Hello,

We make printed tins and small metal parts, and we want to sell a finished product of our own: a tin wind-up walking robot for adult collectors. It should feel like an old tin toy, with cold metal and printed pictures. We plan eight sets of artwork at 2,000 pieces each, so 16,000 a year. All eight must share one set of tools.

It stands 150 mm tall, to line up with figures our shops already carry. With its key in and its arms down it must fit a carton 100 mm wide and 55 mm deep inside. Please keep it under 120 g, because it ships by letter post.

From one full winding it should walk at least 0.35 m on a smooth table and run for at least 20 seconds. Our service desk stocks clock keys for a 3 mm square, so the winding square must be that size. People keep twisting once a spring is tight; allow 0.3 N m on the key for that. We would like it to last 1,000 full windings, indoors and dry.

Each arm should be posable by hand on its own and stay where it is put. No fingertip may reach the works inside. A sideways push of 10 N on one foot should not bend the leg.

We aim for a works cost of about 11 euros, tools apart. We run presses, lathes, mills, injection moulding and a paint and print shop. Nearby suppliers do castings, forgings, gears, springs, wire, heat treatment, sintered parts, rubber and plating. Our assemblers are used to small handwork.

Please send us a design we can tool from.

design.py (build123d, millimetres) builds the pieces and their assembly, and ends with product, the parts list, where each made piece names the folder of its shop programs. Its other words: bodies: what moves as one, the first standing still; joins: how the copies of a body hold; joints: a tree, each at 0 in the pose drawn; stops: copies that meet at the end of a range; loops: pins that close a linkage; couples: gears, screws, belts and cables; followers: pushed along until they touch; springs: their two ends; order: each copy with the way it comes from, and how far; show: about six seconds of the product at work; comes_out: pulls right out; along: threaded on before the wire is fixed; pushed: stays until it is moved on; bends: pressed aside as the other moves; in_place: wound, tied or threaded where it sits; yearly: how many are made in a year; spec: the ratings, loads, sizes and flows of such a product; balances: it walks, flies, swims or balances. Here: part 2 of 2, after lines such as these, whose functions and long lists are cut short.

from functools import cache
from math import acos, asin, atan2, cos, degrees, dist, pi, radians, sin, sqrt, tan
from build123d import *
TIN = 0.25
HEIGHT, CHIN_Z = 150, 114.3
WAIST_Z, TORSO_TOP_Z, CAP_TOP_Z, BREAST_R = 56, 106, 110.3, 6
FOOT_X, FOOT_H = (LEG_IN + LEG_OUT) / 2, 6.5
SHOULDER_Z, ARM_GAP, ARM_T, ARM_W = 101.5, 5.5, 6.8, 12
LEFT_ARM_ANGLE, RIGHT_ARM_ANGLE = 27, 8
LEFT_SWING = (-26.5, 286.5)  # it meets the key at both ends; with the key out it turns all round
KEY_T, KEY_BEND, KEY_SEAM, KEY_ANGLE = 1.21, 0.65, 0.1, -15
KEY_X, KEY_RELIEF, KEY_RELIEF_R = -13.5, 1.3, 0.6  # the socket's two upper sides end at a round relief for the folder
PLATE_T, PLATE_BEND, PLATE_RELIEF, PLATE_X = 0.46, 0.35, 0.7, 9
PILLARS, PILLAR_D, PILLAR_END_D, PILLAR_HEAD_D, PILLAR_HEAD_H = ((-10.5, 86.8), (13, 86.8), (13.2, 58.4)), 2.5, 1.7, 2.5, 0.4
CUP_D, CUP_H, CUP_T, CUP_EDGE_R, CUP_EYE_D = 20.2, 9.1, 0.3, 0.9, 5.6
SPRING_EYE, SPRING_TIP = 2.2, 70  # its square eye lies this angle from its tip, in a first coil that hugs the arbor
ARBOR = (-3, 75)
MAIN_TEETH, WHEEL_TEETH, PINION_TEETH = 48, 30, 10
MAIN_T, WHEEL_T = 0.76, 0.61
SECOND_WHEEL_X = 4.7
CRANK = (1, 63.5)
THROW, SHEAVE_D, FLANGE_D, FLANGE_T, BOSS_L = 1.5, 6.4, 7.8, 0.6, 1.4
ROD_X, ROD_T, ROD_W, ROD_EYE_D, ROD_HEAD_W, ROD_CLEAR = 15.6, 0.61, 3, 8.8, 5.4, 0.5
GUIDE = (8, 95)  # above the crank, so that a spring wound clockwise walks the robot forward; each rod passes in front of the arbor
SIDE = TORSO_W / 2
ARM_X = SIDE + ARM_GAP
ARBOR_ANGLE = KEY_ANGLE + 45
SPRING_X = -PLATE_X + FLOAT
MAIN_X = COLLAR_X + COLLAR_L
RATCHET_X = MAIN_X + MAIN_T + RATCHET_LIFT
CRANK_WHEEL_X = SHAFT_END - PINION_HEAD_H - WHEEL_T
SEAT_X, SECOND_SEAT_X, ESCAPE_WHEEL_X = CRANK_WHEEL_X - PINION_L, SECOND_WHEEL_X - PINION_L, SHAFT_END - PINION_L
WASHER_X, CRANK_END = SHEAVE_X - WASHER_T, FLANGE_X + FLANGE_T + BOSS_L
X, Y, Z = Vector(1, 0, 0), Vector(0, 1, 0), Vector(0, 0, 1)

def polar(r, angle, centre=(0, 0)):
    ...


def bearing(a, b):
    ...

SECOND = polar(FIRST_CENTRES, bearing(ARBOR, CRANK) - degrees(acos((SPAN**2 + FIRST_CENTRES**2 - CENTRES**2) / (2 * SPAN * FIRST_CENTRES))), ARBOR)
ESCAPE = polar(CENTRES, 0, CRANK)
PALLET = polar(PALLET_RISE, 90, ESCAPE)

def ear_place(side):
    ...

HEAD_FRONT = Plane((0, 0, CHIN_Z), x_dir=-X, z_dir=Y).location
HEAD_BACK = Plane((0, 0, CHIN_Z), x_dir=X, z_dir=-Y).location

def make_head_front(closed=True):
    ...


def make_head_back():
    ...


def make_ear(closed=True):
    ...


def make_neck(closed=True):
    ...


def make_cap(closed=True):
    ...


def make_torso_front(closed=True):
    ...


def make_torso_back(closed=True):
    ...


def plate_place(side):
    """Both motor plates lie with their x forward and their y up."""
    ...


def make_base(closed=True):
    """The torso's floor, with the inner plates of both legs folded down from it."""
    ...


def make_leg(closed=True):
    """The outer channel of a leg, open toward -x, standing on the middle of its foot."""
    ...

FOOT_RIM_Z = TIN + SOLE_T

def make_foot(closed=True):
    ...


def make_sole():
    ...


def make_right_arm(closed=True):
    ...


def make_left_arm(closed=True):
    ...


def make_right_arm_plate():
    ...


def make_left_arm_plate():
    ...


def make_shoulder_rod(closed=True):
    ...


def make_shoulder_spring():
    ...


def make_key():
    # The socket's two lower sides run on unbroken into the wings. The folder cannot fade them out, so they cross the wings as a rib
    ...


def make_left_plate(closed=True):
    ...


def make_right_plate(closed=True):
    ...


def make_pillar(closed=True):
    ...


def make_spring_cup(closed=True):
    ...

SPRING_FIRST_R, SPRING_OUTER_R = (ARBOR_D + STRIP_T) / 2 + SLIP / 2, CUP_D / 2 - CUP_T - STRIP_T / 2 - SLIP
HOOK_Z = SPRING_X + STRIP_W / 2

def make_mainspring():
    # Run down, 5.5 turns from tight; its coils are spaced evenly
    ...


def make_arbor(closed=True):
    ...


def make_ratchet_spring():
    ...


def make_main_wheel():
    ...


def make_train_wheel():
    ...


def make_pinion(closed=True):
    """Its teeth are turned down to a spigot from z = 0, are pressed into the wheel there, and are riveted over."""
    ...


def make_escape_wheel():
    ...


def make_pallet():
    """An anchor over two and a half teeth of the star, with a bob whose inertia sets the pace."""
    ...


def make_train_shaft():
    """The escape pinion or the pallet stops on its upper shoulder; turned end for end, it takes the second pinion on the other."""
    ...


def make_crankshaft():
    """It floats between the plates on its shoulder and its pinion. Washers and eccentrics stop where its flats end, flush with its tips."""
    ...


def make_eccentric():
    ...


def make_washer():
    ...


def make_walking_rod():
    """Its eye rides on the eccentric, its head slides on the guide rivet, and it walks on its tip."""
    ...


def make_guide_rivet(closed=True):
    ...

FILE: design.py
def on_shaft(centre, x=0, angle=0, side=1):
    """A place on an axis that runs across the robot; the piece's z points to that side."""
    return Plane.YZ.offset(x).location * Pos(*centre) * Rot(Z=angle) * Rot(X=0 if side > 0 else 180)


def meshed(wheel, teeth, pinion, wheel_angle=0):
    """The angle at which a pinion meshes with its wheel."""
    way = bearing(wheel, pinion)
    return way + 180 + 180 / PINION_TEETH + (way - wheel_angle) * teeth / PINION_TEETH


SHOULDER = (0, SHOULDER_Z)
LEFT_EYE, RIGHT_EYE = polar(THROW, 0, CRANK), polar(THROW, 180, CRANK)

if __name__ == "__main__":
    ear, leg, foot, sole, coil = make_ear(), make_leg(), make_foot(), make_sole(), make_shoulder_spring()
    pillar, shaft, pinion, wheel = make_pillar(), make_train_shaft(), make_pinion(), make_train_wheel()
    eccentric, washer, rod, rivet = make_eccentric(), make_washer(), make_walking_rod(), make_guide_rivet()
    assembly = Compound(children=[
        Pos(Z=WAIST_Z) * make_base(),  # Base-1
        Pos(Z=WAIST_Z) * make_torso_front(),  # Torso front-1
        Pos(Z=WAIST_Z) * make_torso_back(),  # Torso back-1
        Pos(Z=TORSO_TOP_Z) * make_cap(),  # Shoulder cap-1
        Pos(Z=CAP_TOP_Z) * make_neck(),  # Neck collar-1
        HEAD_FRONT * make_head_front(),  # Head front-1
        HEAD_BACK * make_head_back(),  # Head back-1
        HEAD_FRONT * ear_place(1) * ear,  # Left ear-1
        HEAD_FRONT * ear_place(-1) * ear,  # Right ear-1
        Pos(-FOOT_X, 0, FOOT_H) * Rot(Z=180) * leg,  # Leg channel-1
        Pos(FOOT_X, 0, FOOT_H) * leg,  # Leg channel-2
        *[Pos(s * FOOT_X, 0, 0) * foot for s in (-1, 1)],  # Foot
        Pos(-FOOT_X, 0, TIN + FOOT_RIM_Z) * Rot(Y=180) * sole,  # Sole-1
        Pos(FOOT_X, 0, 0) * sole,  # Sole-2
        on_shaft(SHOULDER) * make_shoulder_rod(),  # Shoulder rod-1
        *[on_shaft(SHOULDER, s * SIDE, side=s) * coil for s in (-1, 1)],  # Shoulder spring
        on_shaft(SHOULDER, -ARM_X, LEFT_ARM_ANGLE) * make_left_arm_plate(),  # Left arm plate-1
        on_shaft(SHOULDER, -ARM_X, LEFT_ARM_ANGLE) * make_left_arm(),  # Left arm shell-1
        on_shaft(SHOULDER, ARM_X, RIGHT_ARM_ANGLE) * make_right_arm_plate(),  # Right arm plate-1
        on_shaft(SHOULDER, ARM_X, RIGHT_ARM_ANGLE) * make_right_arm(),  # Right arm shell-1
        Pos(KEY_X, *ARBOR) * Rot(X=KEY_ANGLE) * Plane.XY.rotated((90, 0, 0)).location * Rot(Z=180) * make_key(),  # Key-1
        plate_place(-1) * make_left_plate(),  # Left motor plate-1
        plate_place(1) * make_right_plate(),  # Right motor plate-1
        *[on_shaft(place) * pillar for place in PILLARS],  # Pillar
        on_shaft(ARBOR, -PLATE_X, ARBOR_ANGLE) * make_spring_cup(),  # Spring cup-1
        on_shaft(ARBOR, SPRING_X, ARBOR_ANGLE) * make_mainspring(),  # Mainspring-1
        on_shaft(ARBOR, 0, ARBOR_ANGLE) * make_arbor(),  # Arbor-1
        on_shaft(ARBOR, RATCHET_X, ARBOR_ANGLE) * make_ratchet_spring(),  # Ratchet spring-1
        on_shaft(ARBOR, MAIN_X, ARBOR_ANGLE) * make_main_wheel(),  # Main wheel-1
        *[on_shaft(place, side=s) * shaft for place, s in ((SECOND, -1), (ESCAPE, 1), (PALLET, 1))],  # Train shaft
        on_shaft(CRANK) * make_crankshaft(),  # Crankshaft-1
        on_shaft(SECOND, SECOND_WHEEL_X, meshed(ARBOR, MAIN_TEETH, SECOND, ARBOR_ANGLE)) * pinion,  # Pinion-1
        on_shaft(CRANK, CRANK_WHEEL_X, meshed(SECOND, WHEEL_TEETH, CRANK)) * pinion,  # Pinion-2
        on_shaft(ESCAPE, ESCAPE_WHEEL_X, meshed(CRANK, WHEEL_TEETH, ESCAPE), -1) * pinion,  # Pinion-3
        on_shaft(SECOND, SECOND_WHEEL_X) * wheel,  # Train wheel-1
        on_shaft(CRANK, CRANK_WHEEL_X) * wheel,  # Train wheel-2
        on_shaft(ESCAPE, ESCAPE_WHEEL_X - WHEEL_T) * make_escape_wheel(),  # Escape wheel-1
        on_shaft(PALLET, SEAT_X) * make_pallet(),  # Pallet-1
        on_shaft(LEFT_EYE, 0, 180, -1) * eccentric,  # Eccentric-1
        on_shaft(RIGHT_EYE) * eccentric,  # Eccentric-2
        on_shaft(LEFT_EYE, -ROD_X - ROD_T, bearing(LEFT_EYE, GUIDE) - bearing(CRANK, GUIDE)) * rod,  # Walking rod-1
        on_shaft(RIGHT_EYE, ROD_X, bearing(RIGHT_EYE, GUIDE) - bearing(CRANK, GUIDE)) * rod,  # Walking rod-2
        on_shaft(LEFT_EYE, -WASHER_X, 180, -1) * washer,  # Retaining washer-1
        on_shaft(RIGHT_EYE, WASHER_X) * washer,  # Retaining washer-2
        *[on_shaft(GUIDE, side=s) * rivet for s in (-1, 1)],  # Guide rivet
    ])


def made(folder, finish, material="steel DC01", **more):
    return {"folder": folder, "material": material, "finish": finish, **more}


def hinge(name, on, moves, centre, x=0, **more):
    return {"name": name, "type": "hinge", "on": on, "moves": moves, "at": [x, *centre], "axis": [1, 0, 0], **more}


def put(copies, way, travel):
    return {"put": copies.split(", "), "from": list(way), "travel": travel}


def group(name, first, *steps):
    return {"group": name, "steps": [{"put": [first]}, *steps]}


PLUM, ROSE, WINE, GREEN, ORANGE, BLUE = "#62294a paint", "#96566a paint", "#7e3044 paint", "#4a7010 paint", "#b83c16 paint", "#1c3470 paint"
TAB_SET, WIRE = {"set": True}, "cold-heading steel C10C"

product = {
    "name": "Tinplate clockwork walking robot",
    "yearly": 16000,
    "pieces": {
        "Base": made("base", GREEN, **TAB_SET),
        "Torso front": made("torso_front", PLUM, **TAB_SET),
        "Torso back": made("torso_back", PLUM, **TAB_SET),
        "Shoulder cap": made("shoulder_cap", ROSE, **TAB_SET),
        "Neck collar": made("neck_collar", ORANGE, **TAB_SET),
        "Head front": made("head_front", ROSE, **TAB_SET),
        "Head back": made("head_back", ROSE),
        "Left ear": made("ear", BLUE, **TAB_SET),
        "Right ear": made("ear", ORANGE, **TAB_SET),
        "Leg channel": made("leg_channel", PLUM, **TAB_SET),
        "Foot": made("foot", ORANGE, **TAB_SET),
        "Sole": made("sole", "tin steel"),
        "Shoulder rod": made("shoulder_rod", "steel", WIRE, **TAB_SET),
        "Shoulder spring": made("shoulder_spring", "steel", "spring steel"),
        "Left arm plate": made("left_arm_plate", PLUM),
        "Left arm shell": made("left_arm_shell", WINE, **TAB_SET),
        "Right arm plate": made("right_arm_plate", PLUM),
        "Right arm shell": made("right_arm_shell", WINE, **TAB_SET),
        "Key": made("key", "zinc steel"),
        "Left motor plate": made("left_motor_plate", "steel", **TAB_SET),
        "Right motor plate": made("right_motor_plate", "steel", **TAB_SET),
        "Pillar": made("pillar", "steel", WIRE, **TAB_SET),
        "Spring cup": made("spring_cup", "steel", **TAB_SET),
        "Mainspring": made("mainspring", "steel", "spring steel", flexible=True),
        "Arbor": made("arbor", "steel", WIRE, **TAB_SET),
        "Ratchet spring": made("ratchet_spring", "steel", "spring steel", flexible=True),
        "Main wheel": made("main_wheel", "steel"),
        "Train shaft": made("train_shaft", "steel", WIRE),
        "Crankshaft": made("crankshaft", "steel", WIRE),
        "Pinion": made("pinion", "brass", "brass C260", **TAB_SET),
        "Train wheel": made("train_wheel", "steel"),
        "Escape wheel": made("escape_wheel", "steel", "spring steel"),
        "Pallet": made("pallet", "steel", "spring steel"),
        "Eccentric": made("eccentric", "brass", "brass C360"),
        "Walking rod": made("walking_rod", "zinc steel"),
        "Retaining washer": made("retaining_washer", "steel"),
        "Guide rivet": made("guide_rivet", "brass", "brass C260", **TAB_SET),
    },
    "bodies": {
        "frame": ["Base-1"],
        "left arm": ["Left arm plate-1", "Left arm shell-1"],
        "right arm": ["Right arm plate-1", "Right arm shell-1"],
        "key": ["Key-1"],
        "arbor": ["Arbor-1", "Ratchet spring-1"],
        "main wheel": ["Main wheel-1"],
        "second shaft": ["Train shaft-1", "Pinion-1", "Train wheel-1"],
        "crankshaft": ["Crankshaft-1", "Pinion-2", "Train wheel-2", "Eccentric-1", "Eccentric-2", "Retaining washer-1", "Retaining washer-2"],
        "escape shaft": ["Train shaft-2", "Pinion-3", "Escape wheel-1"],
        "pallet": ["Train shaft-3", "Pallet-1"],
        "left rod": ["Walking rod-1"],
        "right rod": ["Walking rod-2"],
    },
    "joins": [
        *([a + "-1", b + "-1", "stake"] for a, b in (
            ("Left ear", "Head front"), ("Right ear", "Head front"), ("Head front", "Head back"), ("Neck collar", "Head front"),
            ("Neck collar", "Shoulder cap"), ("Shoulder cap", "Torso front"), ("Shoulder cap", "Torso back"), ("Torso front", "Torso back"),
            ("Torso front", "Base"), ("Torso back", "Base"), ("Left motor plate", "Base"), ("Right motor plate", "Base"),
            ("Spring cup", "Left motor plate"), ("Arbor", "Ratchet spring"),
            ("Left arm shell", "Left arm plate"), ("Right arm shell", "Right arm plate"))),
        *([f"Pillar-{k}", f"{side} motor plate-1", "stake"] for k in (1, 2, 3) for side in ("Left", "Right")),
        *(join for k in (1, 2) for join in (
            [f"Leg channel-{k}", "Base-1", "stake"], [f"Leg channel-{k}", "Torso front-1", "stake"],
            [f"Leg channel-{k}", f"Foot-{k}", "stake"], ["Base-1", f"Foot-{k}", "stake"],
            [f"Foot-{k}", f"Sole-{k}", "stake"], [f"Pinion-{k}", f"Train wheel-{k}", "stake"], [f"Eccentric-{k}", "Crankshaft-1", "press"])),
        ["Guide rivet-1", "Left motor plate-1", "stake"], ["Guide rivet-2", "Right motor plate-1", "stake"],
        ["Shoulder rod-1", "Torso front-1", "press"],
        ["Pinion-3", "Escape wheel-1", "stake"],
        ["Pinion-1", "Train shaft-1", "press"], ["Pinion-2", "Crankshaft-1", "press"], ["Pinion-3", "Train shaft-2", "press"],
        ["Pallet-1", "Train shaft-3", "press"],
    ],
    "joints": [
        hinge("crank", "frame", "crankshaft", CRANK),
        hinge("second shaft", "frame", "second shaft", SECOND),
        hinge("main wheel", "frame", "main wheel", ARBOR, MAIN_X),
        hinge("winding", "main wheel", "arbor", ARBOR, MAIN_X),
        hinge("escape shaft", "frame", "escape shaft", ESCAPE),
        hinge("pallet", "frame", "pallet", PALLET, range=[-9.4, 9.4]),  # to the roots of the star; in running it rocks half as far
        hinge("left rod", "crankshaft", "left rod", LEFT_EYE, -ROD_X),
        hinge("right rod", "crankshaft", "right rod", RIGHT_EYE, ROD_X),
        hinge("left shoulder", "frame", "left arm", SHOULDER, -ARM_X, range=list(LEFT_SWING), holds_by=["Shoulder spring-1", "Left arm plate-1"]),
        hinge("right shoulder", "frame", "right arm", SHOULDER, ARM_X, holds_by=["Shoulder spring-2", "Right arm plate-1"]),
        {"name": "key", "type": "slide", "on": "arbor", "moves": "key", "at": [KEY_X, *ARBOR], "axis": [-1, 0, 0], "range": [0, 12], "comes_out": True},
    ],
    "stops": [{"joint": "left shoulder", "at": at, "between": ["Left arm plate-1", "Key-1"]} for at in LEFT_SWING],
    "loops": [
        {"between": ["left rod", "frame"], "type": "slot", "at": [-ROD_X, *GUIDE], "axis": [1, 0, 0], "along": [0, *polar(1, bearing(LEFT_EYE, GUIDE))]},
        {"between": ["right rod", "frame"], "type": "slot", "at": [ROD_X, *GUIDE], "axis": [1, 0, 0], "along": [0, *polar(1, bearing(RIGHT_EYE, GUIDE))]},
    ],
    "couples": [
        {"follows": "second shaft", "drive": "crank", "ratio": -PINION_TEETH / WHEEL_TEETH, "between": ["Train wheel-1", "Pinion-2"]},
        {"follows": "main wheel", "drive": "second shaft", "ratio": -PINION_TEETH / MAIN_TEETH, "between": ["Main wheel-1", "Pinion-1"]},
        {"follows": "escape shaft", "drive": "crank", "ratio": -WHEEL_TEETH / PINION_TEETH, "between": ["Pinion-3", "Train wheel-2"]},
    ],
    "followers": [{"joint": "pallet", "between": ["Pallet-1", "Escape wheel-1"], "pushed": True}],
    "bends": [["Ratchet spring-1", "Main wheel-1"]],
    # The mainspring gives 74 N mm wound tight and 26 where the walk stops, 4.2 turns later: 3.9 to 1.35 N mm at the crank, after losses.
    "springs": [
        {"copy": "Mainspring-1", "from": ["frame", [HOOK_Z, *polar(CUP_D / 2, ARBOR_ANGLE, ARBOR)]],
         "to": ["arbor", [HOOK_Z, *polar(SPRING_FIRST_R, ARBOR_ANGLE + SPRING_TIP / 2, ARBOR)]]},
        {"copy": "Shoulder spring-1", "from": ["frame", [-SIDE, *SHOULDER]], "to": ["left arm", [-ARM_X, *SHOULDER]]},
        {"copy": "Shoulder spring-2", "from": ["frame", [SIDE, *SHOULDER]], "to": ["right arm", [ARM_X, *SHOULDER]]},
    ],
    "balances": True,  # it walks; run down, it stands on both soles
    "order": [
        group("arbor", "Arbor-1", put("Main wheel-1", X, 14), put("Ratchet spring-1", X, 14), put("Spring cup-1", -X, 22),
              {"put": ["Mainspring-1"], "in_place": "wound"}),
        group("second wheel", "Pinion-1", put("Train wheel-1", X, 3), put("Train shaft-1", -X, 16)),
        group("crank wheel", "Pinion-2", put("Train wheel-2", X, 3), put("Crankshaft-1", -X, 26)),
        group("escape wheel", "Pinion-3", put("Escape wheel-1", -X, 3), put("Train shaft-2", -X, 20)),
        group("pallet", "Train shaft-3", put("Pallet-1", X, 12)),
        group("motor", "Left motor plate-1", put("Pillar-1, Pillar-2, Pillar-3", X, 5), put("@arbor", X, 20), put("@second wheel", X, 25),
              put("@escape wheel", X, 25), put("@pallet", X, 25), put("@crank wheel", X, 30), put("Right motor plate-1", X, 12),
              put("Retaining washer-1", -X, 8), put("Walking rod-1", -X, 8), put("Eccentric-1, Guide rivet-1", -X, 6),
              put("Retaining washer-2", X, 8), put("Walking rod-2", X, 8), put("Eccentric-2, Guide rivet-2", X, 6)),
        group("head", "Head front-1", put("Left ear-1", (HEAD_FRONT * ear_place(1)).z_axis.direction, 5),
              put("Right ear-1", (HEAD_FRONT * ear_place(-1)).z_axis.direction, 5), put("Neck collar-1", -Z, 5),
              put("Head back-1", -Y, 10), put("Shoulder cap-1", -Z, 5)),
        group("upper body", "Torso front-1", put("Torso back-1", -Y, 6), put("@head", Z, 6)),
        {"put": ["Base-1"]},
        put("@motor", Z, 60),
        put("Leg channel-1", -X, 14), put("Leg channel-2", X, 14),
        put("Foot-1, Foot-2", -Z, 10), put("Sole-1, Sole-2", -Z, 5),
        put("@upper body", Z, 55),
        put("Shoulder spring-1", -X, 8), put("Left arm plate-1", -X, 8), put("Shoulder rod-1", -X, 62),
        put("Shoulder spring-2", X, 10), put("Right arm plate-1", X, 6),
        put("Left arm shell-1", -X, 6), put("Right arm shell-1", X, 6),
        put("Key-1", -X, 24),
    ],
    "show": [
        {"move": {"winding": 1080, "right shoulder": 60}, "seconds": 2},
        {"move": {"crank": -1800, "left shoulder": 60, "right shoulder": -20}, "seconds": 3, "steady": True},
        {"move": {"left shoulder": 0, "right shoulder": 0}, "seconds": 1},
    ],
    "spec": {
        "size": [None, None, HEIGHT],
        "grams": 93,
        "loads": [{"joint": "winding", "newton_metres": 0.074}, *({"on": f"Walking rod-{k}", "newtons": 1, "way": [0, 0, 1]} for k in (1, 2))],
    },
}
